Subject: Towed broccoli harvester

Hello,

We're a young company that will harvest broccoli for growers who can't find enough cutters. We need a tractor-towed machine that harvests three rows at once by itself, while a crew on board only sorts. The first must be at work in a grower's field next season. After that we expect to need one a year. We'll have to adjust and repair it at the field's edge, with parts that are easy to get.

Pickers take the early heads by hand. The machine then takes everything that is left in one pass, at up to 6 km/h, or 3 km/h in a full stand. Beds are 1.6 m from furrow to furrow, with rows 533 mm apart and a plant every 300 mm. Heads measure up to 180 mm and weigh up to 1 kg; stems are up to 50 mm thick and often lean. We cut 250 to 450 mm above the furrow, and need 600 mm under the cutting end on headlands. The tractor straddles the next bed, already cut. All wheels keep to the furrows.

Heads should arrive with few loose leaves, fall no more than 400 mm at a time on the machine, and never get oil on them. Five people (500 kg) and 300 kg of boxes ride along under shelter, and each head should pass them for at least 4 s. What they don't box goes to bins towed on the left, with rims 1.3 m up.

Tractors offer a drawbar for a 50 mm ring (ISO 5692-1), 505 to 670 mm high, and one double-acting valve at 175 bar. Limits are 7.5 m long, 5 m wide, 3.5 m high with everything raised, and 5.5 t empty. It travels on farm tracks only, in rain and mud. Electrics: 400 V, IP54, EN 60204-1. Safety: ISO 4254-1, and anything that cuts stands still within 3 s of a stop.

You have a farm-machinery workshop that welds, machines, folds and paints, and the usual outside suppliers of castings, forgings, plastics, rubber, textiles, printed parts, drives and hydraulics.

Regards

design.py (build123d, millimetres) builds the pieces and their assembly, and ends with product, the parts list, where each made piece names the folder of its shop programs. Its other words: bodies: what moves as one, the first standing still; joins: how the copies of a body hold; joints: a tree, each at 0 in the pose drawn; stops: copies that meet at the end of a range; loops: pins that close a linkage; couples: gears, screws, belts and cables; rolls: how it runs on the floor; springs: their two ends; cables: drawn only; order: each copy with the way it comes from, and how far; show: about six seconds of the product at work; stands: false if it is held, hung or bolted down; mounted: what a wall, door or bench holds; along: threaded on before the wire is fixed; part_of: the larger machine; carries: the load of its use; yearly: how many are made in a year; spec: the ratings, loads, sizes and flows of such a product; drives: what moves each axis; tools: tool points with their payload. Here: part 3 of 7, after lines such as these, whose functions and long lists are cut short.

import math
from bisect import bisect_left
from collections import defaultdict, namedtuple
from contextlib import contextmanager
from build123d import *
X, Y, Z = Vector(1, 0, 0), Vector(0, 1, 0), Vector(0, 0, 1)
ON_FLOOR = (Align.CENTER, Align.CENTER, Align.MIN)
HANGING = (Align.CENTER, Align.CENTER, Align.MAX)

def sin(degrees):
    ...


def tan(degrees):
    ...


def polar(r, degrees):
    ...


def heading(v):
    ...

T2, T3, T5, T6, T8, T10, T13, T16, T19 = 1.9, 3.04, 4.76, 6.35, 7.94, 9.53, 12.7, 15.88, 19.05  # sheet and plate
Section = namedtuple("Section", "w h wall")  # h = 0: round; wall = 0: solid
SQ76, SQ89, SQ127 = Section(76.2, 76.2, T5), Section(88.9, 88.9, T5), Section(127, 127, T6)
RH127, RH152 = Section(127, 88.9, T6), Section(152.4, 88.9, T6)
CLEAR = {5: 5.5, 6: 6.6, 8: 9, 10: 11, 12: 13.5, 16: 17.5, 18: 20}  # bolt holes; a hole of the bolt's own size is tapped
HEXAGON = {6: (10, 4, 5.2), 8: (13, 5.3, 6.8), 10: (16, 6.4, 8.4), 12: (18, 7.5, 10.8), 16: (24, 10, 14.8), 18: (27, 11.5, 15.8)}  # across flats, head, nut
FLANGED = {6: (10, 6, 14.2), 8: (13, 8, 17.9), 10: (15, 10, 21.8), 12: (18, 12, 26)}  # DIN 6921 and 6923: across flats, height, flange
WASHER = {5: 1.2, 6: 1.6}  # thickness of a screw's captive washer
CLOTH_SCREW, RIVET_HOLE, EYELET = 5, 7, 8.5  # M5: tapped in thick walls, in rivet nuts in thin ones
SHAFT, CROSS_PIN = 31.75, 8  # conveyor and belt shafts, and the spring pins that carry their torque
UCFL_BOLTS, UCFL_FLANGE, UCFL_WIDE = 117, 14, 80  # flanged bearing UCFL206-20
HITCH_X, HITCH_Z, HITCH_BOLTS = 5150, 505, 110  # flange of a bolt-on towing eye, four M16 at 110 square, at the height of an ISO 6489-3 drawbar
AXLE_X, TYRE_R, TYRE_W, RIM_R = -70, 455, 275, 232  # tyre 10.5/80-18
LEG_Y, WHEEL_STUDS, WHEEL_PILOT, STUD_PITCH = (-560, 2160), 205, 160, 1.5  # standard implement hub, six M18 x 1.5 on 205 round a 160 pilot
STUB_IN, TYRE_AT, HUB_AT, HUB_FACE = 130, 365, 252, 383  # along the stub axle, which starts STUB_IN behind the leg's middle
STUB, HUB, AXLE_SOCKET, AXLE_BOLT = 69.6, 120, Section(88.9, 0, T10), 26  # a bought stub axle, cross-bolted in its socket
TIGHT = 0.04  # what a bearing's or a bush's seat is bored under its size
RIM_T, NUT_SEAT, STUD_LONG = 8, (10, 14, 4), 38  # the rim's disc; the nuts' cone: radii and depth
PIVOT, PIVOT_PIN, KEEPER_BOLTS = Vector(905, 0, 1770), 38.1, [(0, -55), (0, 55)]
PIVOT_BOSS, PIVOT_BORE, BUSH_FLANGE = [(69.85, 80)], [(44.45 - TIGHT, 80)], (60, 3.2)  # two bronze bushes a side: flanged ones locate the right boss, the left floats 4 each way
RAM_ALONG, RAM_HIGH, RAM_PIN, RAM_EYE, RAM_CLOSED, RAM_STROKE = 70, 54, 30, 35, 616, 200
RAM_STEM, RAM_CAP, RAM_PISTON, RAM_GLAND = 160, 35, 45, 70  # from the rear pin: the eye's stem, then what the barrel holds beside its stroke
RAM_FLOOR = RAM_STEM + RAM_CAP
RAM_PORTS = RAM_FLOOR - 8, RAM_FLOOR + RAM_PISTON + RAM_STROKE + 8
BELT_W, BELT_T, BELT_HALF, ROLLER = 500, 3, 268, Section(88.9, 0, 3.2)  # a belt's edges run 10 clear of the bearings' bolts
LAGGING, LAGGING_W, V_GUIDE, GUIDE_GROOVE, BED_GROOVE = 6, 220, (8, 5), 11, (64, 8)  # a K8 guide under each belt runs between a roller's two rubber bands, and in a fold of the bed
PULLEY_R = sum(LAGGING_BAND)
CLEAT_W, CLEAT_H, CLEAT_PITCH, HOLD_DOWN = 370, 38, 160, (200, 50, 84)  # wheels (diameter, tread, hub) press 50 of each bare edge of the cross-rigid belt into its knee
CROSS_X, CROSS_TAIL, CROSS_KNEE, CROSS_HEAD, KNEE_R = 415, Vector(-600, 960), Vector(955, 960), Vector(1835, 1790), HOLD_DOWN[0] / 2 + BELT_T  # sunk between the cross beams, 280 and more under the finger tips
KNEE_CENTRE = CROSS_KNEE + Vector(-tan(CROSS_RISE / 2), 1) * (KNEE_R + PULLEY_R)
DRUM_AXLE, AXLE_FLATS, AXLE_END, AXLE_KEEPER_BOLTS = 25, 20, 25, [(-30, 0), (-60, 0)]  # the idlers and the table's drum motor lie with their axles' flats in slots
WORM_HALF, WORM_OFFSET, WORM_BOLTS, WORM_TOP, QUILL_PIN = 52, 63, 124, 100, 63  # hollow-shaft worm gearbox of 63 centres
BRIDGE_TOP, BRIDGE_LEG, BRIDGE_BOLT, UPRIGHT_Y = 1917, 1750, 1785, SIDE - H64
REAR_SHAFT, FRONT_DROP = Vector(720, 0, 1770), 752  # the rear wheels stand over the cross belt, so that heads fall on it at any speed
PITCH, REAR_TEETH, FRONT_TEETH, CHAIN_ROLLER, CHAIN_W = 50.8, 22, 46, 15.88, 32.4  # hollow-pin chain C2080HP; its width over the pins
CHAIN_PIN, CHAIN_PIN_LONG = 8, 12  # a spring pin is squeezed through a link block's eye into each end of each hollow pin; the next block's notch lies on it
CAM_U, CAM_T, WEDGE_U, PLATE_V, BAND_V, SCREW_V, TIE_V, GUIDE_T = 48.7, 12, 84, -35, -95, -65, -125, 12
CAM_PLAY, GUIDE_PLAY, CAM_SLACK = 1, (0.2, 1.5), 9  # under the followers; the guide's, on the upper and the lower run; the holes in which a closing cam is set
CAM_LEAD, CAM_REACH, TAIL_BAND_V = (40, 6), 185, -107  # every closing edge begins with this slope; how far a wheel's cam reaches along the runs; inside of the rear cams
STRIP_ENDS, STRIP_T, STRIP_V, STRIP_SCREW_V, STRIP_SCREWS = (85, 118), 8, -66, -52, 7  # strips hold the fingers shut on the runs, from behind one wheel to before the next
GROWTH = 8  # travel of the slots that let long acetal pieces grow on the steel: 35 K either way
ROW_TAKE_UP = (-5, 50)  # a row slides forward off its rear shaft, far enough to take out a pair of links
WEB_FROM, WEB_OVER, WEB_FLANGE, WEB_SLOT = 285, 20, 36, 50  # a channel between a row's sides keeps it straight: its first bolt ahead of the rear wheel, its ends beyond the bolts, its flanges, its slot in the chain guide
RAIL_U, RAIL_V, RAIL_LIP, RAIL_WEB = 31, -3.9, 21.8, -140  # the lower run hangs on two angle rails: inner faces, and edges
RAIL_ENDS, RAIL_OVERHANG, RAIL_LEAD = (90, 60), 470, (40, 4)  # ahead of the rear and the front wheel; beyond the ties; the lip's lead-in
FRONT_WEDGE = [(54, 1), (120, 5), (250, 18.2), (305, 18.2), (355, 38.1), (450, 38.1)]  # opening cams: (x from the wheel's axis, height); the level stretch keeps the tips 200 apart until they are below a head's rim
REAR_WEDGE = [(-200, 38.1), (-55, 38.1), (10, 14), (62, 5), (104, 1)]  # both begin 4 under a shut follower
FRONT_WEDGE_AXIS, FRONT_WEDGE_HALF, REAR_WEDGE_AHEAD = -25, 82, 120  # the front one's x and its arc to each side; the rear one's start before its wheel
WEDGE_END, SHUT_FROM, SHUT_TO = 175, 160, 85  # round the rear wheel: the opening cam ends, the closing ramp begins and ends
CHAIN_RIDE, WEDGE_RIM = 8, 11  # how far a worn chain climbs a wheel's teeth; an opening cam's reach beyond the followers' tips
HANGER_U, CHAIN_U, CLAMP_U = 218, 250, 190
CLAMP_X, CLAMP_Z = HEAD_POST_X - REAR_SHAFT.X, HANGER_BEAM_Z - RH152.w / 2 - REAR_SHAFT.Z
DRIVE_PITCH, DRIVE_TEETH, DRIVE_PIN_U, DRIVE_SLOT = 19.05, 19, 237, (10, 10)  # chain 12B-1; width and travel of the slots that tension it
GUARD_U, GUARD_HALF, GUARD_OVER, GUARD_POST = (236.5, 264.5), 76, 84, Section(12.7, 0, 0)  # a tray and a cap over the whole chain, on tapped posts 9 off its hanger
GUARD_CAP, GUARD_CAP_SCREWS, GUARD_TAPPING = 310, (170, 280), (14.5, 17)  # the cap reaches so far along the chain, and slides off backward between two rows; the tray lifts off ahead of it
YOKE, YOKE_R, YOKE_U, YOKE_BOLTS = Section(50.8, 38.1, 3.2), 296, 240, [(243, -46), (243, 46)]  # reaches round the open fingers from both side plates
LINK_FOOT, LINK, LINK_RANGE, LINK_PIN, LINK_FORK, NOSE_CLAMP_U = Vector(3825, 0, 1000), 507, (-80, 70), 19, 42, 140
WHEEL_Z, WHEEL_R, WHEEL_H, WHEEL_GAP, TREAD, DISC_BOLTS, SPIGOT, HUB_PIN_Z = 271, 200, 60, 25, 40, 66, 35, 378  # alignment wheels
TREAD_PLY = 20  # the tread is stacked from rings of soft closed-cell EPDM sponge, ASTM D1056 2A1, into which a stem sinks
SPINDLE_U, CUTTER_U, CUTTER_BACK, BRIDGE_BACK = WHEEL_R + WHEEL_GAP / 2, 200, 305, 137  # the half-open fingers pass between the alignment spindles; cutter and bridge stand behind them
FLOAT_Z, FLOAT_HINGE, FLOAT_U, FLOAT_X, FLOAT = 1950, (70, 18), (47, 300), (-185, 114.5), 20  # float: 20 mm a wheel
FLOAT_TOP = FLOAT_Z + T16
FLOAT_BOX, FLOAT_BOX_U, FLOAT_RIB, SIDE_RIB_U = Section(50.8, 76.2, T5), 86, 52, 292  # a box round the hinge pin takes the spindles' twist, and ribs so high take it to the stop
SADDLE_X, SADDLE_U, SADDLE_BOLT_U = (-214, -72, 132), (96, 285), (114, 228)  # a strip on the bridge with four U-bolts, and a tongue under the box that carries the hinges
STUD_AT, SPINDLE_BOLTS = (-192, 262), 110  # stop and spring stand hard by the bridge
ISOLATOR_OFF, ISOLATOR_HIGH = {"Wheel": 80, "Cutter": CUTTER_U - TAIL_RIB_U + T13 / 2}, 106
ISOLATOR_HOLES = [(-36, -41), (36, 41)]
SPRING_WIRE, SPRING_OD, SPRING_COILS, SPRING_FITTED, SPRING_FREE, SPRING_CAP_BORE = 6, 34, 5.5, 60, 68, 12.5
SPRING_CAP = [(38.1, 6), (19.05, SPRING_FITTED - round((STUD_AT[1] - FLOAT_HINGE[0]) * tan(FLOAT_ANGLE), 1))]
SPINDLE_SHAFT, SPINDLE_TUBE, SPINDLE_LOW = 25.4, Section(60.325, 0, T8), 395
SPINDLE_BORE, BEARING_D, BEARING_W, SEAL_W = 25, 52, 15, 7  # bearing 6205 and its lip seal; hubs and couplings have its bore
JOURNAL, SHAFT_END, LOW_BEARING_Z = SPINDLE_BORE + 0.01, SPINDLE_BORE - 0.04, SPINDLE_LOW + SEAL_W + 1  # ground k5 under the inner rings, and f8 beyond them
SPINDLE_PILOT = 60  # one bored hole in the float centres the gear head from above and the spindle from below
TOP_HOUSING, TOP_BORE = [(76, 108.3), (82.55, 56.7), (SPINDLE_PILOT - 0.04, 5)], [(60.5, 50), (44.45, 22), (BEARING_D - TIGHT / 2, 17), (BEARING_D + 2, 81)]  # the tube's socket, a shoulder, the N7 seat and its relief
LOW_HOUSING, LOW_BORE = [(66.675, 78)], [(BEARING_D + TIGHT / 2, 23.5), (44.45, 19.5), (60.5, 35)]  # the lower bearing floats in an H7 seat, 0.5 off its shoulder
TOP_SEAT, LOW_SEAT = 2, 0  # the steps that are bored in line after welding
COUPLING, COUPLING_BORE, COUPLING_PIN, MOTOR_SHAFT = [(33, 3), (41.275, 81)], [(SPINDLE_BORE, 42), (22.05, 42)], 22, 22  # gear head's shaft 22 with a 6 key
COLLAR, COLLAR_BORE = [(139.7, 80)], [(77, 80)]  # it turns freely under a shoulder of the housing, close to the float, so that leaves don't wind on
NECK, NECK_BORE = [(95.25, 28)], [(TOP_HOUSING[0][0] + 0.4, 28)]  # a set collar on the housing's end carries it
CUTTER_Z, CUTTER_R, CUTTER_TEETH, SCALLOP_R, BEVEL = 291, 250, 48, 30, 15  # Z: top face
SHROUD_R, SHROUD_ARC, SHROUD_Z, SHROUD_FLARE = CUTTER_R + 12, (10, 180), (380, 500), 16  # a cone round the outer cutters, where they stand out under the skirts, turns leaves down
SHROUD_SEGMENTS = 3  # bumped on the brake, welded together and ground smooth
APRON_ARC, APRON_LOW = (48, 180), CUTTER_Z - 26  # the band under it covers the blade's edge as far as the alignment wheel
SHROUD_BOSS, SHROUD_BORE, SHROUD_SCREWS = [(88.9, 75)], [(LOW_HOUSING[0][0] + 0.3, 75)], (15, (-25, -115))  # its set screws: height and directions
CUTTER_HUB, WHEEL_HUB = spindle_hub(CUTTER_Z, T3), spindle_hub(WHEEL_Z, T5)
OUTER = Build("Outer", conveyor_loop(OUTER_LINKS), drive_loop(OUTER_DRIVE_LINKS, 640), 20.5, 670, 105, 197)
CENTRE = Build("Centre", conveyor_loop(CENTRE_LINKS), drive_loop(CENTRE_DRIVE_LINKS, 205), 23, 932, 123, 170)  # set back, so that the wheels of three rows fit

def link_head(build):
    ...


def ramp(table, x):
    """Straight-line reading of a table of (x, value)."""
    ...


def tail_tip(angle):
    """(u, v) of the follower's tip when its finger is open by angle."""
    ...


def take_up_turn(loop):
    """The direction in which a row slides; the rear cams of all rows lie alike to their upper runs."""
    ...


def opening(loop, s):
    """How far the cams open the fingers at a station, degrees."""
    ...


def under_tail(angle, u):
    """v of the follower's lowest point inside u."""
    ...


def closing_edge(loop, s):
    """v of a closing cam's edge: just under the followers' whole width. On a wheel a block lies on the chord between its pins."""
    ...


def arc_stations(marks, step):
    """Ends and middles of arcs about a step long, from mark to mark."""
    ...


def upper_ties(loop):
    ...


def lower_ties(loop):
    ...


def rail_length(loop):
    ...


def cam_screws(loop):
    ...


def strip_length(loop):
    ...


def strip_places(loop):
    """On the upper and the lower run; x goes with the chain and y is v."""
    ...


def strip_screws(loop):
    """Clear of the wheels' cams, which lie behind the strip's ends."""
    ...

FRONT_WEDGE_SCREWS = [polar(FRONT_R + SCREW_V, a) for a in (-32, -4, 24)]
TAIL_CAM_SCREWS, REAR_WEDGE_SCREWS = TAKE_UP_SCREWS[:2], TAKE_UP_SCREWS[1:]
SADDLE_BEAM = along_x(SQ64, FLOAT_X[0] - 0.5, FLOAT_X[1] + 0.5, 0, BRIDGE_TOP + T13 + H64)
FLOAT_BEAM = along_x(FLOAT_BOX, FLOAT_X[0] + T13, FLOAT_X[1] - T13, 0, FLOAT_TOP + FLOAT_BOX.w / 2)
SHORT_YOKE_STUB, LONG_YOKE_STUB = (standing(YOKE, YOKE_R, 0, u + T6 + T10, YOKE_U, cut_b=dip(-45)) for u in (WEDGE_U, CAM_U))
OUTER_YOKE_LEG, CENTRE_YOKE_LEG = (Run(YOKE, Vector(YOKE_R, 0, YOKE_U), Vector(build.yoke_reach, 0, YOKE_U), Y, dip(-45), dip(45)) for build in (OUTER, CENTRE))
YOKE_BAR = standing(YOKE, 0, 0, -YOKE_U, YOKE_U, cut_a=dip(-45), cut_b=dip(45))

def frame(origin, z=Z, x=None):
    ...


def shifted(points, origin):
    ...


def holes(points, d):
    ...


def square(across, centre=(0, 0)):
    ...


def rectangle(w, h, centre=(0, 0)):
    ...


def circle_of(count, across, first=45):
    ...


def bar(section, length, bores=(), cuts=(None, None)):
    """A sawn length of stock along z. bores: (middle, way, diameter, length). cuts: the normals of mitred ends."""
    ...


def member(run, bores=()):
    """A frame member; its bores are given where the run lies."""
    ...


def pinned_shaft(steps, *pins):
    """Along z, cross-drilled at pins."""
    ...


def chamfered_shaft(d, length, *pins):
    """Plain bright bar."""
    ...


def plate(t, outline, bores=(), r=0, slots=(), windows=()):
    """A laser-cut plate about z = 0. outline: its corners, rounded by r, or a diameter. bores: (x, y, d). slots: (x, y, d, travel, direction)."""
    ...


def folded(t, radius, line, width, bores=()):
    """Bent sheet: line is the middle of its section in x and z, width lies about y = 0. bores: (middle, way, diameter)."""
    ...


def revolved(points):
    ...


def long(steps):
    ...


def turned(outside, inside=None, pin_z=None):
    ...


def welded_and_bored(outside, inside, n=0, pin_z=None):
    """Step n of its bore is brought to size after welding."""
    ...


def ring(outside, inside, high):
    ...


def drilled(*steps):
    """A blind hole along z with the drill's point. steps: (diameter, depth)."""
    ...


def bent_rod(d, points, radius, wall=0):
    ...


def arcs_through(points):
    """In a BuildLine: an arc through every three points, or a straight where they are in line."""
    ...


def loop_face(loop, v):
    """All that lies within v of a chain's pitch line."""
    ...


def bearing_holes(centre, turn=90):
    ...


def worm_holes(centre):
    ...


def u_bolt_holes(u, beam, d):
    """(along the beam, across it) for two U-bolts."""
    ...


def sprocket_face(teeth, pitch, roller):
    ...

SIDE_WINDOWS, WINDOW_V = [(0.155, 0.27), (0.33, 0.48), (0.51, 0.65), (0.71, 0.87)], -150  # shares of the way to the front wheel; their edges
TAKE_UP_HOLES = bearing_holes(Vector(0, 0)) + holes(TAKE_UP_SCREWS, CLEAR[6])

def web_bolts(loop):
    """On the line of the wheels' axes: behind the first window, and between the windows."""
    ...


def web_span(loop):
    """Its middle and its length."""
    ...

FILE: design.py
def row_side(build):
    loop, turn = build.loop, take_up_turn(build.loop)
    bores = bearing_holes(loop.far) + holes(upper_ties(loop) + lower_ties(loop), CLEAR[12]) + holes(cam_screws(loop), CAM_SLACK)
    bores += holes([loop.far + p.rotate(Axis.Z, FRONT_WEDGE_AXIS) for p in FRONT_WEDGE_SCREWS], CLEAR[6])
    bores += holes([loop.far + Vector(*p).rotate(Axis.Z, build.yoke_angle) for p in YOKE_BOLTS] + web_bolts(loop), CLEAR[10])
    bores += holes([(place * Pos(p)).position for place in strip_places(loop) for p in strip_screws(loop)], 6)
    bores += holes([loop.far + polar(190, a) for a in (105, -75)], 190)
    with BuildSketch() as outline:
        add(loop_face(loop, PLATE_V))
        for first, last in SIDE_WINDOWS:
            window = Face(Wire.make_polygon([loop.beside(way, normal, WINDOW_V) for way, normal in ((first, loop.low), (last, loop.low), (last, loop.top), (first, loop.top))]))
            add(window.fillet_2d(30, window.vertices()), mode=Mode.SUBTRACT)
    slots = [(Vector(x - sum(ROW_TAKE_UP) / 2, y).rotate(Axis.Z, turn), d) for x, y, d in TAKE_UP_HOLES]
    return plate(T6, outline.sketch, bores, slots=[(p.X, p.Y, d, ROW_TAKE_UP[1] - ROW_TAKE_UP[0], turn) for p, d in slots])


def make_take_up_plate():
    """Keeps a rear cam with its bearing, and so with the wheel, while the row's side slides between them."""
    half = [(60, 122), (-45, 122), (-90, 55)]
    return plate(T5, half + [(x, -y) for x, y in half[::-1]], TAKE_UP_HOLES, r=10)


def make_outer_row_side():
    return row_side(OUTER)


def make_centre_row_side():
    return row_side(CENTRE)


WEB_HALF = (WEDGE_U + CAM_U) / 2


def row_web(loop):
    """Along y, about its middle; x is u, and its flanges hang along z."""
    (middle, length), half, flange = web_span(loop), WEB_HALF - T2 / 2, WEB_FLANGE / 2
    line = [(-half, flange), (-half, -flange), (half, -flange), (half, flange)]
    return T2, T2, line, length, [((k * half, p.length - middle.length, 0), X, CLEAR[10]) for p in web_bolts(loop) for k in (-1, 1)]


def make_outer_row_web():
    return folded(*row_web(OUTER.loop))


def make_centre_row_web():
    return folded(*row_web(CENTRE.loop))


def chain_guide(loop):
    """The upper run's rollers ride on it; its lower edge keeps the other run in line. One bush locates it, and it is free to grow from there."""
    with BuildSketch() as outline:
        Polygon(*(loop.beside(way, normal, -CHAIN_ROLLER / 2 - GUIDE_PLAY[normal == loop.low]) for way, normal in ((0.08, loop.top), (0.87, loop.top), (0.87, loop.low), (0.08, loop.low))), align=None)
        for centre, r in zip((Vector(0, 0), loop.far), loop.r):
            with Locations(centre):
                Circle(r + 30, mode=Mode.SUBTRACT)
    middle, (fixed, free), bush = loop.far * 0.49, upper_ties(loop), GUIDE_BUSH.w + 0.3
    web, length = web_span(loop)
    slots = [(free.X, free.Y, bush, GROWTH, loop.top - 90), (web.X, web.Y, WEB_SLOT, length - 2 * GROWTH, heading(loop.far))]
    return plate(GUIDE_T, outline.sketch, holes([fixed], bush) + holes(lower_ties(loop), SPACER.w + GROWTH + 2) + [(middle.X, middle.Y, 400)], slots=slots)


def make_outer_chain_guide():
    return chain_guide(OUTER.loop)


def make_centre_chain_guide():
    return chain_guide(CENTRE.loop)


def chain_rail(loop):
    """Across it x is v and z is u; it serves either hand."""
    web, flange, length = RAIL_U + T2 / 2, RAIL_V + T2 / 2, rail_length(loop)
    return T2, T2, [(RAIL_WEB, web), (flange, web), (flange, RAIL_LIP)], length, [((TIE_V, k * (length / 2 - RAIL_OVERHANG), web), Z, CLEAR[12]) for k in (-1, 1)]


def led_in_rail(loop):
    with BuildPart() as rail:
        add(folded(*chain_rail(loop)))
        with BuildSketch(Plane.YZ):
            for k in (-1, 1):
                end = k * rail_length(loop) / 2
                Polygon(*[(end - k * RAIL_LEAD[0], RAIL_LIP), (end, RAIL_LIP), (end, RAIL_LIP + RAIL_LEAD[1])][::k], align=None)
        extrude(amount=10, both=True, mode=Mode.SUBTRACT)
    return rail.part


def make_outer_chain_rail():
    return led_in_rail(OUTER.loop)


def make_centre_chain_rail():
    return led_in_rail(CENTRE.loop)


def cam_band(loop, marks, step, edge, inner_v, centre=Vector(0, 0), turn=0):
    """The outline between v = edge(station) and inner_v, in a frame at centre whose x lies at turn."""
    seen = lambda s, v: (loop.point(s, v) - centre).rotate(Axis.Z, -turn)
    rim, inner = [seen(s, edge(s)) for s in arc_stations(marks, step)], [seen(s, inner_v) for s in arc_stations(marks, loop.links)]
    with BuildSketch() as band:
        with BuildLine():
            arcs_through(rim)
            arcs_through(inner)
            Line(rim[0], inner[0])
            Line(rim[-1], inner[-1])
        make_face()
    return band.sketch


def closing_band(loop, first, tangents, inner_v, turn=0):
    """Its edge holds the followers up and so the fingers shut; it falls away where a wedge opens them."""
    led_in = first + CAM_LEAD[0] / PITCH
    edge = lambda s: closing_edge(loop, s) - ramp([(first, CAM_LEAD[1]), (led_in, 0)], s)
    return cam_band(loop, [first, led_in, *tangents, tangents[-1] + CAM_REACH / PITCH], 0.8, edge, inner_v, turn=turn)


def closing_cam(loop):
    """Round the front wheel."""
    tangents = [loop.on_wheel(1, normal) for normal in (loop.top, loop.low)]
    return plate(CAM_T, closing_band(loop, tangents[0] - CAM_REACH / PITCH, tangents, BAND_V), holes(cam_screws(loop), 6))


def make_tail_cam():
    """Shuts the fingers as they leave the rear wheel."""
    loop = OUTER.loop
    return plate(CAM_T, closing_band(loop, loop.on_wheel(0, WEDGE_END + 35), [loop.on_wheel(0, loop.top)], TAIL_BAND_V, take_up_turn(loop)), holes(TAIL_CAM_SCREWS, 6))


def closing_strip(loop):
    """It lies outside the row's side and overlaps the wheels' cams, which lie inside. Only its middle screw locates it."""
    top, length, screws = under_tail(0, CAM_U + T6 + STRIP_T) - CAM_PLAY, strip_length(loop), strip_screws(loop)
    middle = screws.pop(STRIP_SCREWS // 2)
    outline = [(0, STRIP_V), (length, STRIP_V), (length, top), (CAM_LEAD[0], top), (0, top - CAM_LEAD[1])]
    return plate(STRIP_T, outline, holes([middle], CLEAR[6]), r=2, slots=[(p.X, p.Y, CLEAR[6], GROWTH, 0) for p in screws])


def make_outer_closing_strip():
    return closing_strip(OUTER.loop)


def make_centre_closing_strip():
    return closing_strip(CENTRE.loop)


def make_outer_closing_cam():
    return closing_cam(OUTER.loop)


def make_centre_closing_cam():
    return closing_cam(CENTRE.loop)


def wedge_outline(marks, step, *inside_and_frame):
    """A band under the followers' tips, seen from their side."""
    loop = OUTER.loop
    with BuildSketch() as outline:
        add(cam_band(loop, marks, step, lambda s: tail_tip(opening(loop, s)).Y + WEDGE_RIM, *inside_and_frame))
        mirror(about=Plane.XZ, mode=Mode.REPLACE)
    return outline.sketch


def front_wedge_outline():
    loop = OUTER.loop
    return wedge_outline([loop.on_wheel(1, FRONT_WEDGE_AXIS + k * FRONT_WEDGE_HALF) for k in (1, -1)], 0.8, BAND_V + 8, loop.far, FRONT_WEDGE_AXIS)


def rear_wedge_outline():
    loop = OUTER.loop
    meets = loop.on_wheel(0, loop.low)
    return wedge_outline([meets - REAR_WEDGE_AHEAD / PITCH, meets, loop.on_wheel(0, WEDGE_END)], 1.1, TAIL_BAND_V, Vector(0, 0), take_up_turn(loop))


def wedge(outline, table, screws):
    """An opening cam: its slope pushes the followers toward the chain."""
    with BuildPart() as cam:
        extrude(outline, amount=max(high for _, high in table), dir=Z)
        with BuildSketch(Plane.XZ):
            Polygon((-600, -1), (-600, table[0][1]), *table, (600, table[-1][1]), (600, -1), align=None)
        extrude(amount=600, both=True, mode=Mode.INTERSECT)
        with Locations(*((p.X, -p.Y) for p in screws)):
            Cylinder(6 / 2, 100, mode=Mode.SUBTRACT)  # M6
    return cam.part


def make_front_opening_cam():
    return wedge(front_wedge_outline(), FRONT_WEDGE, FRONT_WEDGE_SCREWS)


def make_rear_opening_cam():
    return wedge(rear_wedge_outline(), REAR_WEDGE, REAR_WEDGE_SCREWS)


SPACER, GUIDE_BUSH, GUIDE_GAP = Section(25.4, 0, T6), Section(15.875, 0, 1.6), GUIDE_T + 0.4


def make_short_spacer():
    return bar(SPACER, CAM_U - GUIDE_GAP / 2)


def make_long_spacer():
    return bar(SPACER, WEDGE_U - GUIDE_GAP / 2)


def make_guide_bush():
    """The tie clamps it, and not the guide."""
    return bar(GUIDE_BUSH, GUIDE_GAP)


def make_rail_sleeve():
    return bar(SPACER, 2 * RAIL_U)


def make_short_rail_boss():
    return bar(SPACER, CAM_U - RAIL_U - T2)


def make_long_rail_boss():
    return bar(SPACER, WEDGE_U - RAIL_U - T2)


def make_short_yoke_stub():
    return member(SHORT_YOKE_STUB)


def make_long_yoke_stub():
    return member(LONG_YOKE_STUB)


def make_outer_yoke_leg():
    return member(OUTER_YOKE_LEG)


def make_centre_yoke_leg():
    return member(CENTRE_YOKE_LEG)


def make_yoke_bar():
    return member(YOKE_BAR)


def make_yoke_foot():
    return plate(T10, rectangle(100, 130, (YOKE_R - 23, 0)), holes(YOKE_BOLTS, CLEAR[10]), r=8)


def yoke_eye(build):
    eye = link_head(build) - REAR_SHAFT
    return (Vector(eye.X, eye.Z) - build.loop.far).rotate(Axis.Z, -build.yoke_angle)


def yoke_lug(build):
    eye, front, top = yoke_eye(build), build.yoke_reach + YOKE.h / 2, YOKE.w / 2
    seat_on_bar = [(front - 34, 60), (front - 34, top), (front, top), (front, -21), (front + 12, -21)]
    return plate(T16, shifted([*seat_on_bar, eye + (-36, -26), eye + (26, -26), eye + (26, 26), eye + (-50, 38)], eye), [(0, 0, LINK_PIN + 0.4)], r=4)


def make_outer_yoke_lug():
    return yoke_lug(OUTER)


def make_centre_yoke_lug():
    return yoke_lug(CENTRE)


def make_hanger_clamp():
    return plate(T10, rectangle(150, 2 * (HANGER_U + T10) + 12), holes([(b, a) for a, b in u_bolt_holes(CLAMP_U, RH152.h, 12)], CLEAR[12]), r=8)


HANGER_FOOT = [(-100, 55), (-100, -100), (50, -100)]
HANGER_TOP = CLAMP_Z - T10


def worm_slots(box):
    """The gearbox slides in line with its chain."""
    return [(p.X, p.Y, *DRIVE_SLOT, heading(box)) for p in square(WORM_BOLTS, box)]


def guard_screws(build):
    """Between the chain's two runs, along x: the cap's two, then the tray's."""
    return [Vector(x, 0) for x in (*GUARD_CAP_SCREWS, GUARD_CAP + 40, build.drive.far.length - 120)]


def drive_hanger(build, outline):
    """It closes the back of the chain's guard."""
    box = build.drive.far
    posts = holes([p.rotate(Axis.Z, heading(box)) for p in guard_screws(build)], GUARD_POST.w + 0.3)
    return plate(T10, HANGER_FOOT + outline, bearing_holes(Vector(0, 0)) + worm_holes(box)[:1] + posts, r=4, slots=worm_slots(box))


def make_idle_hanger():
    return plate(T10, [(-62, 75), (-62, -85), (35, -85), (CLAMP_X + 70, HANGER_TOP - 30), (CLAMP_X + 70, HANGER_TOP), (CLAMP_X - 70, HANGER_TOP)], bearing_holes(Vector(0, 0)), r=6)


def make_outer_drive_hanger():
    box = OUTER.drive.far
    return drive_hanger(OUTER, [box + (105, -85), box + (105, 82), (CLAMP_X + 150, box.Y + 82), (CLAMP_X + 82, HANGER_TOP), (CLAMP_X - 70, HANGER_TOP)])


def make_centre_drive_hanger():
    box = CENTRE.drive.far
    return drive_hanger(CENTRE, [(CLAMP_X + 70, HANGER_TOP - 30), (CLAMP_X + 70, HANGER_TOP), (CLAMP_X - 82, HANGER_TOP), (CLAMP_X - 82, box.Y + 82), box + (-115, 82)])


def guard_channel(ends, screws):
    """Along y, about its middle; z is u."""
    (rim, outside), half = GUARD_U, GUARD_HALF + T2 / 2
    line = [(-half, rim), (-half, outside - T2 / 2), (half, outside - T2 / 2), (half, rim)]
    return T2, T2, line, ends[1] - ends[0], [((0, x - sum(ends) / 2, outside - T2 / 2), Z, CLEAR[6]) for x in screws]


CAP_ENDS = -GUARD_OVER, GUARD_CAP
CAP_CHANNEL = guard_channel(CAP_ENDS, GUARD_CAP_SCREWS)


def tray_ends(build):
    return GUARD_CAP + 1, build.drive.far.length + GUARD_OVER


def chain_guard(build):
    return guard_channel(tray_ends(build), [p.X for p in guard_screws(build)[2:]])


def make_guard_cap():
    return folded(*CAP_CHANNEL)


def make_outer_chain_guard():
    return folded(*chain_guard(OUTER))


def make_centre_chain_guard():
    return folded(*chain_guard(CENTRE))


def make_guard_end():
    return plate(T2, rectangle(2 * (GUARD_HALF + T2), GUARD_U[1] - GUARD_U[0]), r=2 * T2)


GUARD_POST_LONG = GUARD_U[1] - T2 - HANGER_U - T10 / 2


def make_guard_post():
    """It stands half way into its hole in the hanger, and is plug-welded."""
    with BuildPart() as post:
        add(bar(GUARD_POST, GUARD_POST_LONG))
        add(drilled(*zip((6, 5), GUARD_TAPPING)), mode=Mode.SUBTRACT)  # M6
    return post.part


SWITCH_AT = 135


def make_switch_plate():
    return plate(T5, rectangle(140, 150, (SWITCH_AT - 20, 0)), holes(square(WORM_BOLTS)[2:], CLEAR[8]) + holes([Vector(SWITCH_AT, 0) + Vector(k * x, y) for x, y in ISOLATOR_HOLES for k in (-1, 1)], 5), r=8)


# ================================================================ alignment wheels and cutters
def make_saddle():
    (rear, strip, front), (tongue, wide) = SADDLE_X, SADDLE_U
    half = [(front, tongue), (strip, tongue), (strip, wide), (rear, wide)]
    bolts = [(b - BRIDGE_BACK, a) for u in SADDLE_BOLT_U for a, b in u_bolt_holes(u, SQ76.w, 10)]
    return plate(T13, half + [(x, -y) for x, y in half[::-1]], holes(bolts, CLEAR[10]) + [(STUD_AT[0], k * STUD_AT[1], 12) for k in (-1, 1)], r=20)


def make_saddle_beam():
    return member(SADDLE_BEAM)


HINGE_Z, HINGE_PIN, HINGE_PIN_LONG = FLOAT_TOP + FLOAT_HINGE[1], 15.875, FLOAT_X[1] - FLOAT_X[0] + 2 * T13 + 7
HINGE_SEAT = 19.05  # for a float's two 5/8 x 3/4 x 1/2 inch bushes, reamed in line after welding


def saddle_lug_blank():
    low = BRIDGE_TOP + T13 - HINGE_Z
    return plate(T13, [(-88, low), (88, low), (88, 20), (-88, 20)], [(k * FLOAT_HINGE[0], 0, HINGE_PIN + 0.3) for k in (-1, 1)], r=4)


def make_saddle_lug():
    with BuildPart() as piece:
        add(saddle_lug_blank())
        with Locations(*(frame((k * FLOAT_HINGE[0], 0, 0), Y) for k in (-1, 1))):
            Cylinder(6 / 2, 20, align=ON_FLOOR, mode=Mode.SUBTRACT)  # M6 set screws
    return piece.part


EAR_IN, EAR_OUT = FLOAT_U[0] - FLOAT_HINGE[0], FLOAT_BOX_U + FLOAT_BOX.h / 2 + 1 - FLOAT_HINGE[0]
EAR_FOOT, EAR_TOP = -FLOAT_HINGE[1], FLOAT_RIB - FLOAT_HINGE[1]


def box_end(outer_edge, bore):
    """Closes a float's box, and turns on the hinge pin at the origin."""
    return plate(T13, [(EAR_IN, EAR_TOP), (EAR_IN, EAR_FOOT), *outer_edge], [(0, 0, bore)], r=3)


def make_float_beam():
    return member(FLOAT_BEAM)


def make_float_ear(bore=HINGE_SEAT):
    return box_end([(EAR_OUT, EAR_FOOT), (EAR_OUT, EAR_TOP)], bore)


def make_float_rib(bore=HINGE_SEAT):
    """The rear ear runs out to the stop."""
    end = STUD_AT[1] - FLOAT_HINGE[0] - 24
    return box_end([(end, EAR_FOOT), (end, EAR_FOOT + 25), (end - 70, EAR_TOP)], bore)


CUTTER_TAIL = -CUTTER_BACK - 85  # the rear edge of a cutter's float


def make_tail_rib():
    """Carries the box's outer wall on past the cutter's spindle."""
    return plate(T13, [(CUTTER_TAIL + 10, 0), (FLOAT_X[0], 0), (FLOAT_X[0], FLOAT_RIB), (-CUTTER_BACK, FLOAT_RIB), (CUTTER_TAIL + 10, 20)], r=3)


def make_side_rib():
    """From the cutter's spindle past the stop to the wheel's."""
    return plate(T10, [(CUTTER_TAIL + 10, 0), (-55, 0), (-55, 20), (-130, FLOAT_RIB), (-CUTTER_BACK, FLOAT_RIB), (CUTTER_TAIL + 10, 20)], r=3)


def make_hinge_pin():
    return chamfered_shaft(HINGE_PIN, HINGE_PIN_LONG)


WHEEL_SPINDLE, CUTTER_SPINDLE = Vector(0, SPINDLE_U), Vector(-CUTTER_BACK, CUTTER_U)


def spindle_bolts(spindles):
    return [at + p for at in spindles for p in circle_of(4, SPINDLE_BOLTS)]


def float_plate(rear, spindles, stock):
    outline = [(FLOAT_X[0], FLOAT_U[0]), (FLOAT_X[1], FLOAT_U[0]), (FLOAT_X[1], FLOAT_U[1])] + rear
    bores = holes(spindles, SPINDLE_PILOT - stock) + holes(spindle_bolts(spindles), CLEAR[8])
    return plate(T16, outline, bores + [(*STUD_AT, 14.5)], r=5)


def make_wheel_float(stock=0):
    return float_plate([(STUD_AT[0] - 26, FLOAT_U[1]), (STUD_AT[0] - 26, STUD_AT[1] - 36), (FLOAT_X[0], 150)], [WHEEL_SPINDLE], stock)


def make_cutter_float(stock=0):
    return float_plate([(CUTTER_TAIL, FLOAT_U[1]), (CUTTER_TAIL, 100), (FLOAT_X[0], 100)], [WHEEL_SPINDLE, CUTTER_SPINDLE], stock)


def isolator_bracket(foot):
    return plate(T5, [(-48, -ISOLATOR_HIGH), *foot, (48, 52), (-48, 52)], holes(ISOLATOR_HOLES, 5), r=3)


def make_isolator_bracket():
    """Its foot runs out in a gusset."""
    return isolator_bracket([(80, -ISOLATOR_HIGH), (48, -52)])


def make_beam_bracket():
    return isolator_bracket([(48, -ISOLATOR_HIGH)])


def make_float_spring():
    return ring(SPRING_OD, SPRING_OD - 2 * SPRING_WIRE, SPRING_FITTED)


def make_spring_cap():
    """Its stem ends the float's travel."""
    return turned(SPRING_CAP, [(SPRING_CAP_BORE, long(SPRING_CAP))])


def make_spindle_flange():
    """Welded round the housing, flush with the turned shoulder that squares the spindle to its float."""
    return plate(T10, 135, [(0, 0, TOP_HOUSING[1][0] + 0.3)] + holes(circle_of(4, SPINDLE_BOLTS), CLEAR[8]))


def make_top_housing():
    return welded_and_bored(TOP_HOUSING, TOP_BORE, TOP_SEAT)

def make_low_housing():
    return welded_and_bored(LOW_HOUSING, LOW_BORE, LOW_SEAT)


TOP_HOUSING_Z = FLOAT_Z - long(TOP_HOUSING[:2])
TUBE_Z = SPINDLE_LOW + long(LOW_BORE[:2])
TOP_BEARING_Z = TOP_HOUSING_Z + long(TOP_BORE[:TOP_SEAT])
COUPLING_Z = TOP_BEARING_Z + BEARING_W
SHAFT_Z = CUTTER_Z + 2
SHAFT_STEPS = [(SHAFT_END, LOW_BEARING_Z - SHAFT_Z), (JOURNAL, BEARING_W + 2), (SPINDLE_SHAFT, TOP_BEARING_Z - LOW_BEARING_Z - BEARING_W - 4), (JOURNAL, BEARING_W + 2), (SHAFT_END, COUPLING_BORE[0][1] - 1)]


def make_spindle_tube():
    return bar(SPINDLE_TUBE, TOP_HOUSING_Z + TOP_BORE[0][1] - TUBE_Z)


def make_spindle_shaft():
    return pinned_shaft(SHAFT_STEPS, HUB_PIN_Z - SHAFT_Z, COUPLING_Z + COUPLING_PIN - SHAFT_Z)


KEYWAY = (6.05, 14)


def make_coupling():
    with BuildPart() as coupling:
        add(turned(COUPLING, COUPLING_BORE, pin_z=COUPLING_PIN))
        Box(KEYWAY[0], KEYWAY[1], long(COUPLING), align=(Align.CENTER, Align.MIN, Align.MIN), mode=Mode.SUBTRACT)
    return coupling.part


def make_anti_wrap_collar():
    return turned(COLLAR, COLLAR_BORE)


NECK_GRUB = frame((0, TOP_HOUSING[0][0] / 2, long(NECK) / 2), Y)


def make_collar_neck():
    with BuildPart() as neck:
        add(turned(NECK, NECK_BORE))
        with Locations(NECK_GRUB):
            Cylinder(10 / 2, 40, mode=Mode.SUBTRACT)  # M10
    return neck.part


def disc_hub(steps, disc_z):
    with BuildPart() as hub:
        add(turned(steps, [(SPINDLE_BORE, long(steps))], pin_z=HUB_PIN_Z - disc_z + steps[0][1]))
        with Locations(*circle_of(4, DISC_BOLTS)):
            Cylinder(8 / 2, 2 * long(steps[:2]), mode=Mode.SUBTRACT)  # M8
    return hub.part


def make_cutter_hub():
    return disc_hub(CUTTER_HUB, CUTTER_Z)


def make_alignment_hub():
    return disc_hub(WHEEL_HUB, WHEEL_Z)


DISC_HOLES = [(0, 0, SPIGOT + 0.3)] + holes(circle_of(4, DISC_BOLTS), CLEAR[8])


POINT = polar(CUTTER_R, 180 / CUTTER_TEETH)
SCALLOP_AT = POINT.X + math.sqrt(SCALLOP_R**2 - POINT.Y**2)
BEVEL_R = SCALLOP_R - 0.2  # where a scallop's bevel would meet the underside: the edge is 0.05 thick


def cutter_blank():
    with BuildSketch() as outline:
        with BuildLine():
            for k in range(CUTTER_TEETH):
                ThreePointArc(*(polar(r, (k + share) * 360 / CUTTER_TEETH) for r, share in ((CUTTER_R, -0.5), (SCALLOP_AT - SCALLOP_R, 0), (CUTTER_R, 0.5))))
        make_face()
    return plate(T3, outline.sketch, DISC_HOLES)


def make_cutter_disc():
    """Every scallop is ground from above, so that the whole rim is a knife's edge."""
    wheel = revolved([(0, -T3 / 2), (BEVEL_R, -T3 / 2), (BEVEL_R + 1.1 * T3 / tan(BEVEL), 0.6 * T3), (0, 0.6 * T3)])
    with BuildPart() as disc:
        add(cutter_blank())
        with PolarLocations(SCALLOP_AT, CUTTER_TEETH):
            add(wheel, mode=Mode.SUBTRACT)
    return disc.part


def make_alignment_disc():
    return plate(T5, 2 * (WHEEL_R - TREAD - T3) - 0.4, DISC_HOLES + holes(circle_of(6, 220, 0), 60))


RIM_BAND, HOOP = (WHEEL_R - TREAD - T3, T3), 359.8


def rolled(inner_r, t, high=WHEEL_H, arc=HOOP):
    with BuildPart() as band:
        with BuildSketch(Plane.XZ):
            Polygon((inner_r, 0), (inner_r + t, 0), (inner_r + t, high), (inner_r, high), align=None)
        revolve(axis=Axis.Z, revolution_arc=arc)
    return band.part


def make_alignment_rim():
    return rolled(*RIM_BAND)


def make_alignment_tread():
    return plate(TREAD_PLY, 2 * WHEEL_R, [(0, 0, 2 * sum(RIM_BAND) + 0.1)])


SHROUD_HIGH, SEGMENT_ARC = SHROUD_Z[1] - T5 - SHROUD_Z[0], (SHROUD_ARC[1] - SHROUD_ARC[0]) / SHROUD_SEGMENTS
SHROUD_BAND = SHROUD_R, T3, round(SHROUD_Z[0] - T2 * sin(SHROUD_FLARE) - APRON_LOW, 1), APRON_ARC[1] - APRON_ARC[0]
SHROUD_GRUBS = [frame(polar(LOW_HOUSING[0][0] / 2, a) + Z * SHROUD_SCREWS[0], polar(1, a)) for a in SHROUD_SCREWS[1]]


def make_shroud_band():
    return rolled(*SHROUD_BAND)


def make_shroud_cone():
    low, high, wall = Vector(SHROUD_R, 0), Vector(SHROUD_R + SHROUD_HIGH * tan(SHROUD_FLARE), SHROUD_HIGH), polar(T2, -SHROUD_FLARE)
    with BuildPart() as cone:
        with BuildSketch(Plane.XZ):
            Polygon(low, low + wall, high + wall, high, align=None)
        revolve(axis=Axis.Z, revolution_arc=SEGMENT_ARC)
    return cone.part


def make_shroud_top():
    first, last = SHROUD_ARC
    rim, hub = [polar(round(SHROUD_R + SHROUD_HIGH * tan(SHROUD_FLARE)) + 4, a) for a in (first, 90, last)], [polar(54, a) for a in (last + 78, -85, first - 78)]
    with BuildSketch() as outline:
        with BuildLine():
            ThreePointArc(*rim)
            Line(rim[2], hub[0])
            ThreePointArc(*hub)
            Line(hub[2], rim[0])
        make_face()
    return plate(T5, outline.sketch, [(0, 0, SHROUD_BOSS[0][0] + 0.3)])


def make_shroud_boss():
    with BuildPart() as boss:
        add(turned(SHROUD_BOSS, SHROUD_BORE))
        with Locations(*SHROUD_GRUBS):
            Cylinder(10 / 2, 30, mode=Mode.SUBTRACT)  # M10
    return boss.part


# ================================================================ bought parts
def make_bolt(d, length):
    with BuildPart() as bolt:
        with BuildSketch():
            RegularPolygon(HEXAGON[d][0] / 2, 6, major_radius=False)
        extrude(amount=HEXAGON[d][1])
        Cylinder(d / 2, length, align=HANGING)
    return bolt.part


def nut_body(d, flats, high, sides=6):
    with BuildPart() as nut:
        with BuildSketch():
            RegularPolygon(flats / 2, sides, major_radius=False)
            Circle(d / 2, mode=Mode.SUBTRACT)
        extrude(amount=high)
    return nut.part


def make_nut(d):
    return nut_body(d, HEXAGON[d][0], HEXAGON[d][2])


def make_thin_nut(d):
    return nut_body(d, HEXAGON[d][0], d / 2)


def make_weld_nut(d):
    return nut_body(d, 1.7 * d, 0.8 * d, 4)


def make_lock_nut(d):
    flats, _, high = HEXAGON[d]
    with BuildPart() as nut:
        add(make_nut(d))
        add(revolved([(d / 2, high), (0.47 * flats, high), (0.4 * flats, high + 0.3 * d), (d / 2, high + 0.3 * d)]))
    return nut.part


def make_flange_nut(d):
    flats, high, flange = FLANGED[d]
    with BuildPart() as nut:
        add(nut_body(d, flats, high))
        add(ring(flange, d, 0.2 * d))
    return nut.part


def make_flange_bolt(d, length):
    with BuildPart() as bolt:
        add(make_flange_nut(d))
        with Locations((0, 0, -length)):
            Cylinder(d / 2, length + FLANGED[d][1], align=ON_FLOOR)
    return bolt.part


RIVET_THREAD = (-4.3, -9.8)


def make_rivet_nut(d):
    (first, last), r = RIVET_THREAD, RIVET_HOLE / 2
    return revolved([(d / 2, last), (r, last), (r, 0), (r + 0.45, 0), (r + 0.45, 0.6), (d / 2 + 0.3, 0.6), (d / 2 + 0.3, first), (d / 2, first)])


def make_washer_screw(d, length):
    """z = 0 is the underside of its captive washer."""
    t = WASHER[d]
    return revolved([(0, t - length), (d / 2, t - length), (d / 2, 0), (1.5 * d, 0), (1.5 * d, t), (0.875 * d, t), (0.38 * d, t + 0.55 * d), (0, t + 0.55 * d)])


def make_cap_screw(d, length):
    head, key = {5: (8.5, 4), 6: (10, 5), 8: (13, 6)}[d]
    with BuildPart() as screw:
        Cylinder(head / 2, d, align=ON_FLOOR)
        Cylinder(d / 2, length, align=HANGING)
        with BuildSketch(Plane.XY.offset(d)):
            RegularPolygon(key / 2, 6, major_radius=False)
        extrude(amount=-0.55 * d, mode=Mode.SUBTRACT)
    return screw.part


def make_button_screw(d, length):
    return revolved([(0, -length), (d / 2, -length), (d / 2, 0), (0.875 * d, 0), (0.8 * d, 0.22 * d), (0.38 * d, 0.55 * d), (0, 0.55 * d)])


def make_set_screw(d, length):
    with BuildPart() as screw:
        Cylinder(d / 2, length, align=HANGING)
        with BuildSketch():
            RegularPolygon(d / 4, 6, major_radius=False)
        extrude(amount=-2, mode=Mode.SUBTRACT)
    return screw.part


def make_spring_pin(d, length):
    with BuildPart() as pin:
        Cylinder(d / 2, length)
        Cylinder(0.3 * d, length, mode=Mode.SUBTRACT)
    return pin.part


def make_plain_pin(d, length):
    with BuildPart() as pin:
        Cylinder(d / 2, length)
    return pin.part


CIRCLIP = {19: (18, 1.2, 24), 30: (28.6, 1.5, 38)}  # DIN 471: groove, thickness, outside


def make_clevis_pin(d, grip):
    groove, t, _ = CIRCLIP[d]
    end = -grip - t - 0.1
    return revolved([(0, end - 6), (d / 2 - 1.5, end - 6), (d / 2, end - 3), (d / 2, end), (groove / 2, end), (groove / 2, -grip), (d / 2, -grip), (d / 2, 0), (d / 2 + 4, 0), (d / 2 + 4, 6), (0, 6)])


def make_circlip(d):
    groove, t, outside = CIRCLIP[d]
    return ring(outside, groove, t)


def make_u_bolt(d, beam_w, beam_h, thread):
    """Square U-bolt: its legs point to +z and pass the beam's face at z = 0."""
    x, z = (beam_w + d + 1) / 2, -beam_h - d / 2
    return bent_rod(d, [(-x, 0, thread), (-x, 0, z), (x, 0, z), (x, 0, thread)], d + 2)


def make_bearing_housing():
    with BuildPart() as housing:
        with BuildSketch():
            with BuildLine():
                ear, lean = 15.5, math.degrees(math.acos((UCFL_WIDE / 2 - 15.5) / (UCFL_BOLTS / 2)))
                for k in (1, -1):
                    nose, hub = [(polar(ear, a) + (UCFL_BOLTS / 2, 0)) * k for a in (-lean, 0, lean)], [polar(UCFL_WIDE / 2, a) * k for a in (-lean, lean, 90, 180 - lean)]
                    Line(hub[0], nose[0])
                    ThreePointArc(*nose)
                    Line(nose[2], hub[1])
                    ThreePointArc(*hub[1:])
            make_face()
        extrude(amount=UCFL_FLANGE)
        Cone(UCFL_WIDE / 2 - 1, 36, 31, align=ON_FLOOR)
        add(revolved([(0, 0), (21.3, 0), (21.3, 13), (24.05, 13), (24.05, 23), (21.3, 23), (21.3, 31), (0, 31)]), mode=Mode.SUBTRACT)  # outer ring and seals
        with GridLocations(UCFL_BOLTS, 1, 2, 1):
            Cylinder(8, 50, mode=Mode.SUBTRACT)
    return housing.part


GRUBS = [frame(polar(SHAFT / 2 + 5, a) + Z * 35.5, polar(1, a), Z) for a in (-60, 60)]


def make_bearing_insert():
    with BuildPart() as insert:
        add(revolved([(SHAFT / 2, 2), (21.2, 2), (21.2, 13.05), (24, 13.05), (24, 22.95), (21.2, 22.95), (21.2, 40), (SHAFT / 2, 40)]))
        with Locations(*GRUBS):
            Cylinder(6 / 2, 14, mode=Mode.SUBTRACT)
    return insert.part


def make_ball_bearing_outer():
    return revolved([(16.9, 0), (BEARING_D / 2, 0), (BEARING_D / 2, BEARING_W), (16.9, BEARING_W), (16.9, 10.55), (19.55, 10.55), (19.55, 4.45), (16.9, 4.45)])


def make_ball_bearing_inner():
    return revolved([(SPINDLE_BORE / 2, 0), (16.8, 0), (16.8, 4.5), (19.5, 4.5), (19.5, 10.5), (16.8, 10.5), (16.8, BEARING_W), (SPINDLE_BORE / 2, BEARING_W)])


def spindle_line(play):
    """The stub axle inside its hub, with the cones of two taper roller bearings and the slotted nut that sets their play."""
    return [(STUB / 2 + play, HUB_AT + 14 - play), (46 + play, HUB_AT + 14 - play), (40 + play, HUB_AT + 40), (28 + play, HUB_AT + 44), (28 + play, HUB_FACE), (38 + play, HUB_FACE + 24), (26 + play, HUB_FACE + 28), (26 + play, HUB_FACE + 52 + play), (0, HUB_FACE + 52 + play)]


def make_stub_axle():
    with BuildPart() as stub:
        add(revolved([(0, 0), (STUB / 2 - 2, 0), (STUB / 2, 2), *spindle_line(0)]))
        with Locations(frame((0, 0, AXLE_BOLT), X)):
            Cylinder(16.5 / 2, 100, mode=Mode.SUBTRACT)
    return stub.part


def make_wheel_hub():
    """With its seal, its grease cap and its studs."""
    pilot, z = WHEEL_PILOT / 2, HUB_FACE
    outside = [(0, z + 68), (36, z + 68), (42, z + 60), (42, z + 40), (50, z + 40), (54, z + 14), (pilot - 2, z + 14), (pilot, z + 12), (pilot, z), (125, z), (125, z - 16), (HUB / 2 + 10, z - 20), (HUB / 2, z - 34), (HUB / 2, HUB_AT)]
    with BuildPart() as hub:
        add(revolved([*outside, (STUB / 2 + 0.05, HUB_AT), *spindle_line(0.05)]))
        with Locations(*(p + Z * z for p in circle_of(6, WHEEL_STUDS, 0))):
            Cylinder(18 / 2, STUD_LONG, align=ON_FLOOR)
    return hub.part


def make_wheel_nut():
    small, large, deep = NUT_SEAT
    with BuildPart() as nut:
        add(make_nut(18))
        add(revolved([(18 / 2, -deep), (small, -deep), (large, 0), (18 / 2, 0)]))
    return nut.part


def make_shaft_seal(bore, outside, wide):
    return revolved([(bore / 2, 0), (outside / 2, 0), (outside / 2, wide), (outside / 2 - 1.5, wide), (outside / 2 - 1.5, 1.5), (bore / 2 + 2.5, 1.5), (bore / 2 + 2.5, wide - 1), (bore / 2, wide - 1)])


def make_pivot_bush():
    return ring(PIVOT_BORE[0][0] + TIGHT, PIVOT_PIN + 0.1, 38.1)


def make_flanged_bush():
    (flange, t), bore = BUSH_FLANGE, PIVOT_PIN + 0.1
    with BuildPart() as bush:
        add(make_pivot_bush())
        with Locations((0, 0, 38.1)):
            add(ring(flange, bore, t))
    return bush.part


def make_hinge_bush():
    return ring(HINGE_SEAT + TIGHT, HINGE_PIN + 0.08, T13)


def make_grease_nipple():
    with BuildPart() as nipple:
        add(revolved([(0, -6), (5, -6), (5, 0), (2.5, 4), (2.5, 8), (3.25, 9.5), (2, 12), (0, 12)]))
        with BuildSketch():
            RegularPolygon(11 / 2, 6, major_radius=False)
        extrude(amount=4)
    return nipple.part


def make_tyre():
    w, r = TYRE_W / 2, TYRE_R
    outer = [(RIM_R, 112), (RIM_R + 22, 112), (RIM_R + 45, w - 8), (340, w), (405, w - 6), (r - 14, w - 22), (r - 3, 70), (r, 25)]
    inner = [(RIM_R, 98), (RIM_R + 50, w - 20), (345, w - 12), (400, w - 19), (r - 32, w - 38), (r - 24, 25)]
    with BuildPart() as tyre:
        with BuildSketch(Plane.XZ) as section:
            Polygon(*((a, -b) for a, b in outer), *outer[::-1], align=None)
            fillet(section.vertices().filter_by(lambda v: v.X > RIM_R + 40), 30)
            Polygon(*((a, -b) for a, b in inner), *inner[::-1], align=None, mode=Mode.SUBTRACT)
        revolve(axis=Axis.Z)
        with Locations((0, 0, -46), (0, 0, 40)):
            add(ring(2 * r + 20, 2 * r - 26, 7), mode=Mode.SUBTRACT)
        for k in (-1, 1):  # staggered blocks
            with PolarLocations(r, 40, start_angle=2.25 * k):
                with Locations(Location((0, 0, k * 76), (k * 18, 0, 0))):
                    Box(30, 17, 165, mode=Mode.SUBTRACT)
    return tyre.part


RIM_FACE = HUB_FACE - TYRE_AT


def make_rim():
    half = [(RIM_R + 21, 122), (RIM_R + 21, 112), (RIM_R, 112), (RIM_R, 70), (RIM_R - 22, 45)]
    inner = [(RIM_R + 15, 122), (RIM_R + 15, 117), (RIM_R - 5, 117), (RIM_R - 5, 72), (RIM_R - 27, 47)]
    disc = [(RIM_R - 27, 20), (180, 48), (160, 48), (135, RIM_FACE + RIM_T), (WHEEL_PILOT / 2 + 0.5, RIM_FACE + RIM_T), (WHEEL_PILOT / 2 + 0.5, RIM_FACE), (138, RIM_FACE), (162, 40), (177, 40), (RIM_R - 27, 9)]
    with BuildPart() as rim:
        add(revolved(half[::-1] + inner + disc + [(a, -b) for a, b in inner[::-1] + half]))
        with Locations(*circle_of(6, WHEEL_STUDS, 0)):
            Cylinder(CLEAR[18] / 2, 200, mode=Mode.SUBTRACT)
            with Locations((0, 0, RIM_FACE + RIM_T)):
                Cone(*NUT_SEAT, align=HANGING, mode=Mode.SUBTRACT)
    return rim.part


def make_towing_eye():
    """ISO 5692-1: 50 inside, 110 outside."""
    with BuildPart() as eye:
        add(plate(2 * T10, rectangle(150, 150), holes(square(HITCH_BOLTS), CLEAR[16]), r=15))
        with Locations((0, 0, T10)):
            Cone(48, 24, 75, align=ON_FLOOR)
        with Locations(frame((0, 0, 118), Y)):
            Torus(40, 15)
    return eye.part


def make_ram_barrel():
    """Along z from its rear pin, which lies along y."""
    gland = RAM_FLOOR + RAM_PISTON + RAM_STROKE
    front = gland + RAM_GLAND
    with BuildPart() as barrel:
        add(revolved([(0, 40), (22.5, 40), (22.5, RAM_STEM), (34, RAM_STEM), (36.5, RAM_STEM + 3), (36.5, front - 36), (39, front - 34), (39, front - 2), (37, front), (17.55, front), (17.55, gland), (31.55, gland), (31.55, RAM_FLOOR), (0, RAM_FLOOR)]))
        add(ram_eye(0, 1))
        with Locations(*(frame((32, 0, z), X) for z in RAM_PORTS)):
            Cylinder(13, 20, align=ON_FLOOR)  # G3/8 ports
    return barrel.part


def ram_eye(z, way):
    with BuildPart() as eye:
        with Locations(frame((0, 0, z), Y)):
            Cylinder(30, RAM_EYE)
        with Locations((0, 0, z + way * 22)):
            Box(44, RAM_EYE, 44)
        with Locations(frame((0, 0, z), Y)):
            Cylinder(RAM_PIN / 2 + 0.1, RAM_EYE, mode=Mode.SUBTRACT)
    return eye.part


def make_ram_rod():
    foot = RAM_FLOOR - RAM_CLOSED
    with BuildPart() as rod:
        add(revolved([(0, foot), (31.5, foot), (31.5, foot + RAM_PISTON), (17.5, foot + RAM_PISTON), (17.5, -40), (0, -40)]))
        add(ram_eye(0, -1))
    return rod.part


LINK_BARREL, LINK_SCREW = (275, 94), 250  # the barrel's length and its distance from the upper pin; the lower screw's reach
CLEVIS_JAW, CLEVIS_SEAT, CLEVIS_NECK = 48, 50, 58  # from its pin: the jaw's depth, the screw's seat, its end


def make_link_clevis():
    with BuildPart() as clevis:
        with Locations(frame((0, 0, 0), Y)):
            Cylinder(24, LINK_FORK)
        Box(48, LINK_FORK, CLEVIS_JAW + 6, align=ON_FLOOR)
        with Locations((0, 0, CLEVIS_NECK)):
            Cone(20, 16, CLEVIS_NECK - CLEVIS_JAW - 6, align=HANGING)
        Box(60, T16 + 1, 2 * CLEVIS_JAW, mode=Mode.SUBTRACT)
        with Locations(frame((0, 0, 0), Y)):
            Cylinder(LINK_PIN / 2 + 0.15, 60, mode=Mode.SUBTRACT)
        with Locations((0, 0, CLEVIS_SEAT)):
            Cylinder(12, 20, align=ON_FLOOR, mode=Mode.SUBTRACT)
    return clevis.part


def make_link_lower_screw():
    """A collar on its end keeps it in the barrel."""
    return revolved([(0, CLEVIS_SEAT), (12, CLEVIS_SEAT), (12, LINK_SCREW - 10), (15, LINK_SCREW - 10), (15, LINK_SCREW), (0, LINK_SCREW)])


def make_link_upper_screw():
    return revolved([(0, CLEVIS_SEAT), (12, CLEVIS_SEAT), (12, LINK_BARREL[1] + 40), (0, LINK_BARREL[1] + 40)])


def make_link_lock_nut():
    return nut_body(24, 36, 12)


def make_link_barrel():
    """Along z from the upper pin."""
    length, start = LINK_BARREL
    end, collar = start + length, LINK - LINK_SCREW
    room = (collar + LINK_RANGE[0], collar + 10 + LINK_RANGE[1])
    with BuildPart() as barrel:
        add(revolved([(12, start), (17, start), (20, start + 10), (20, end - 10), (17, end), (12.1, end), (12.1, room[1]), (15.2, room[1]), (15.2, room[0]), (0, room[0]), (0, start + 40), (12, start + 40)]))
        with Locations((0, 0, LINK / 2 - 8)):
            add(ring(48, 36, 16))
        with Locations(frame((0, 18, LINK / 2), Y)):
            Cylinder(7, 72, align=ON_FLOOR)  # tommy bar
    return barrel.part


def roller_chain(loop, roller, inner, plate_t, plate_h, hollow=False):
    pins, outer_t = loop.pins(), (CHAIN_W - inner) / 2 - plate_t if hollow else plate_t
    rims = [[loop.point(k - 0.5, side * plate_h / 2) for k in range(len(pins))][::-1] for side in (1, -1)]
    with BuildPart() as chain:
        with BuildSketch(Plane.XY.offset(inner / 2), Plane.XY.offset(-inner / 2 - plate_t)):
            Polygon(*rims[0], align=None)
            Polygon(*rims[1], align=None, mode=Mode.SUBTRACT)
        extrude(amount=plate_t, dir=Z)
        with Locations(*pins):
            Cylinder(roller / 2, inner)
        with BuildSketch(Plane.XY.offset(inner / 2 + plate_t), Plane.XY.offset(-inner / 2 - plate_t - outer_t)):
            with Locations(*(Location((a + b) / 2, heading(b - a)) for a, b in zip(pins[::2], pins[1::2]))):
                Rectangle((pins[1] - pins[0]).length + roller, plate_h - 6)
        extrude(amount=outer_t, dir=Z)
        if hollow:
            with Locations(*pins):
                Cylinder(CHAIN_PIN / 2, CHAIN_W, mode=Mode.SUBTRACT)
    return chain.part


def make_finger_chain(build):
    return roller_chain(build.loop, CHAIN_ROLLER, 15.9, 3.2, 23, hollow=True)


def make_drive_chain(build):
    return roller_chain(build.drive, 12.07, 11.7, 1.85, 16)


def make_drive_sprocket():
    with BuildPart() as sprocket:
        add(plate(11.1, sprocket_face(DRIVE_TEETH, DRIVE_PITCH, 12.07)))
        Cylinder(30, CHAIN_U - HANGER_U - T10 - 1, align=ON_FLOOR)
        Cylinder(SHAFT / 2 + 0.02, 100, mode=Mode.SUBTRACT)
        with Locations(frame((0, 0, CHAIN_U - DRIVE_PIN_U), X)):
            Cylinder(CROSS_PIN / 2, 70, mode=Mode.SUBTRACT)
    return sprocket.part


def belt_face(rollers, grow):
    """All within grow of a belt's inner face; with three rollers the upper run is drawn down into a knee."""
    r, tail, head = PULLEY_R + grow, rollers[0], rollers[-1]
    first, last = heading(rollers[1] - tail), heading(head - rollers[-2])
    with BuildSketch() as face:
        with BuildLine():
            ThreePointArc(*(tail + polar(r, first + a) for a in (90, 180, 270)))
            ThreePointArc(*(head + polar(r, last + a) for a in (-90, 0, 90)))
            knees = [[rollers[1] + polar(r, a - 90) for a in (first, last / 2, last)], [KNEE_CENTRE - CROSS_TAIL + polar(KNEE_R - grow, a - 90) for a in (first, last / 2, last)]] if len(rollers) > 2 else [[], []]
            for turn, knee in zip((-90, 90), knees):
                a, b = tail + polar(r, first + turn), head + polar(r, last + turn)
                if knee:
                    Line(a, knee[0])
                    ThreePointArc(*knee)
                Line(knee[2] if knee else a, b)
        make_face()
    return face.sketch


def make_belt(rollers, cleat_pitch=None):
    rollers = shifted(rollers, rollers[0])
    with BuildPart() as belt:
        for wide, outside, inside in ((BELT_W, BELT_T, 0), (V_GUIDE[0], 0, -V_GUIDE[1])):
            with BuildSketch():
                add(belt_face(rollers, outside))
                add(belt_face(rollers, inside), mode=Mode.SUBTRACT)
            extrude(amount=wide / 2, both=True)
        for a, b in zip(rollers, rollers[1:]) if cleat_pitch else ():
            with Locations(*(Location(a + (b - a).normalized() * s, heading(b - a) + turn) * Pos(0, PULLEY_R + BELT_T + CLEAT_H / 2 - 1) for s in range(180, int((b - a).length) - 120, cleat_pitch) for turn in (0, 180))):
                Box(6, CLEAT_H, CLEAT_W)
    return belt.part


def drum_core(play):
    """Half of a drum's axle with the inner ring of its bearing."""
    r = DRUM_AXLE / 2 + play
    return [(r, BELT_W / 2 - 20 - play), (r + 7, BELT_W / 2 - 20 - play), (r + 7, BELT_W / 2 - 5 + play), (r, BELT_W / 2 - 5 + play)]


def make_drum_axle():
    half = [*drum_core(0), (DRUM_AXLE / 2, BELT_HALF + AXLE_END), (0, BELT_HALF + AXLE_END)]
    with BuildPart() as axle:
        add(revolved(half + [(r, -z) for r, z in half[::-1]]))
        with Locations(*(frame((0, j * (AXLE_FLATS + DRUM_AXLE) / 2, k * (BELT_HALF - 0.5)), Z * k) for j in (-1, 1) for k in (-1, 1))):
            Box(DRUM_AXLE, DRUM_AXLE, AXLE_END + 1, align=ON_FLOOR, mode=Mode.SUBTRACT)
    return axle.part


def make_drum_shell():
    end = BELT_W / 2 + 8
    half = [*drum_core(0.05), (DRUM_AXLE / 2 + 0.05, end), (PULLEY_R, end), (PULLEY_R, GUIDE_GROOVE / 2), (PULLEY_R - LAGGING, GUIDE_GROOVE / 2)]
    return revolved(half + [(r, -z) for r, z in half[::-1]])
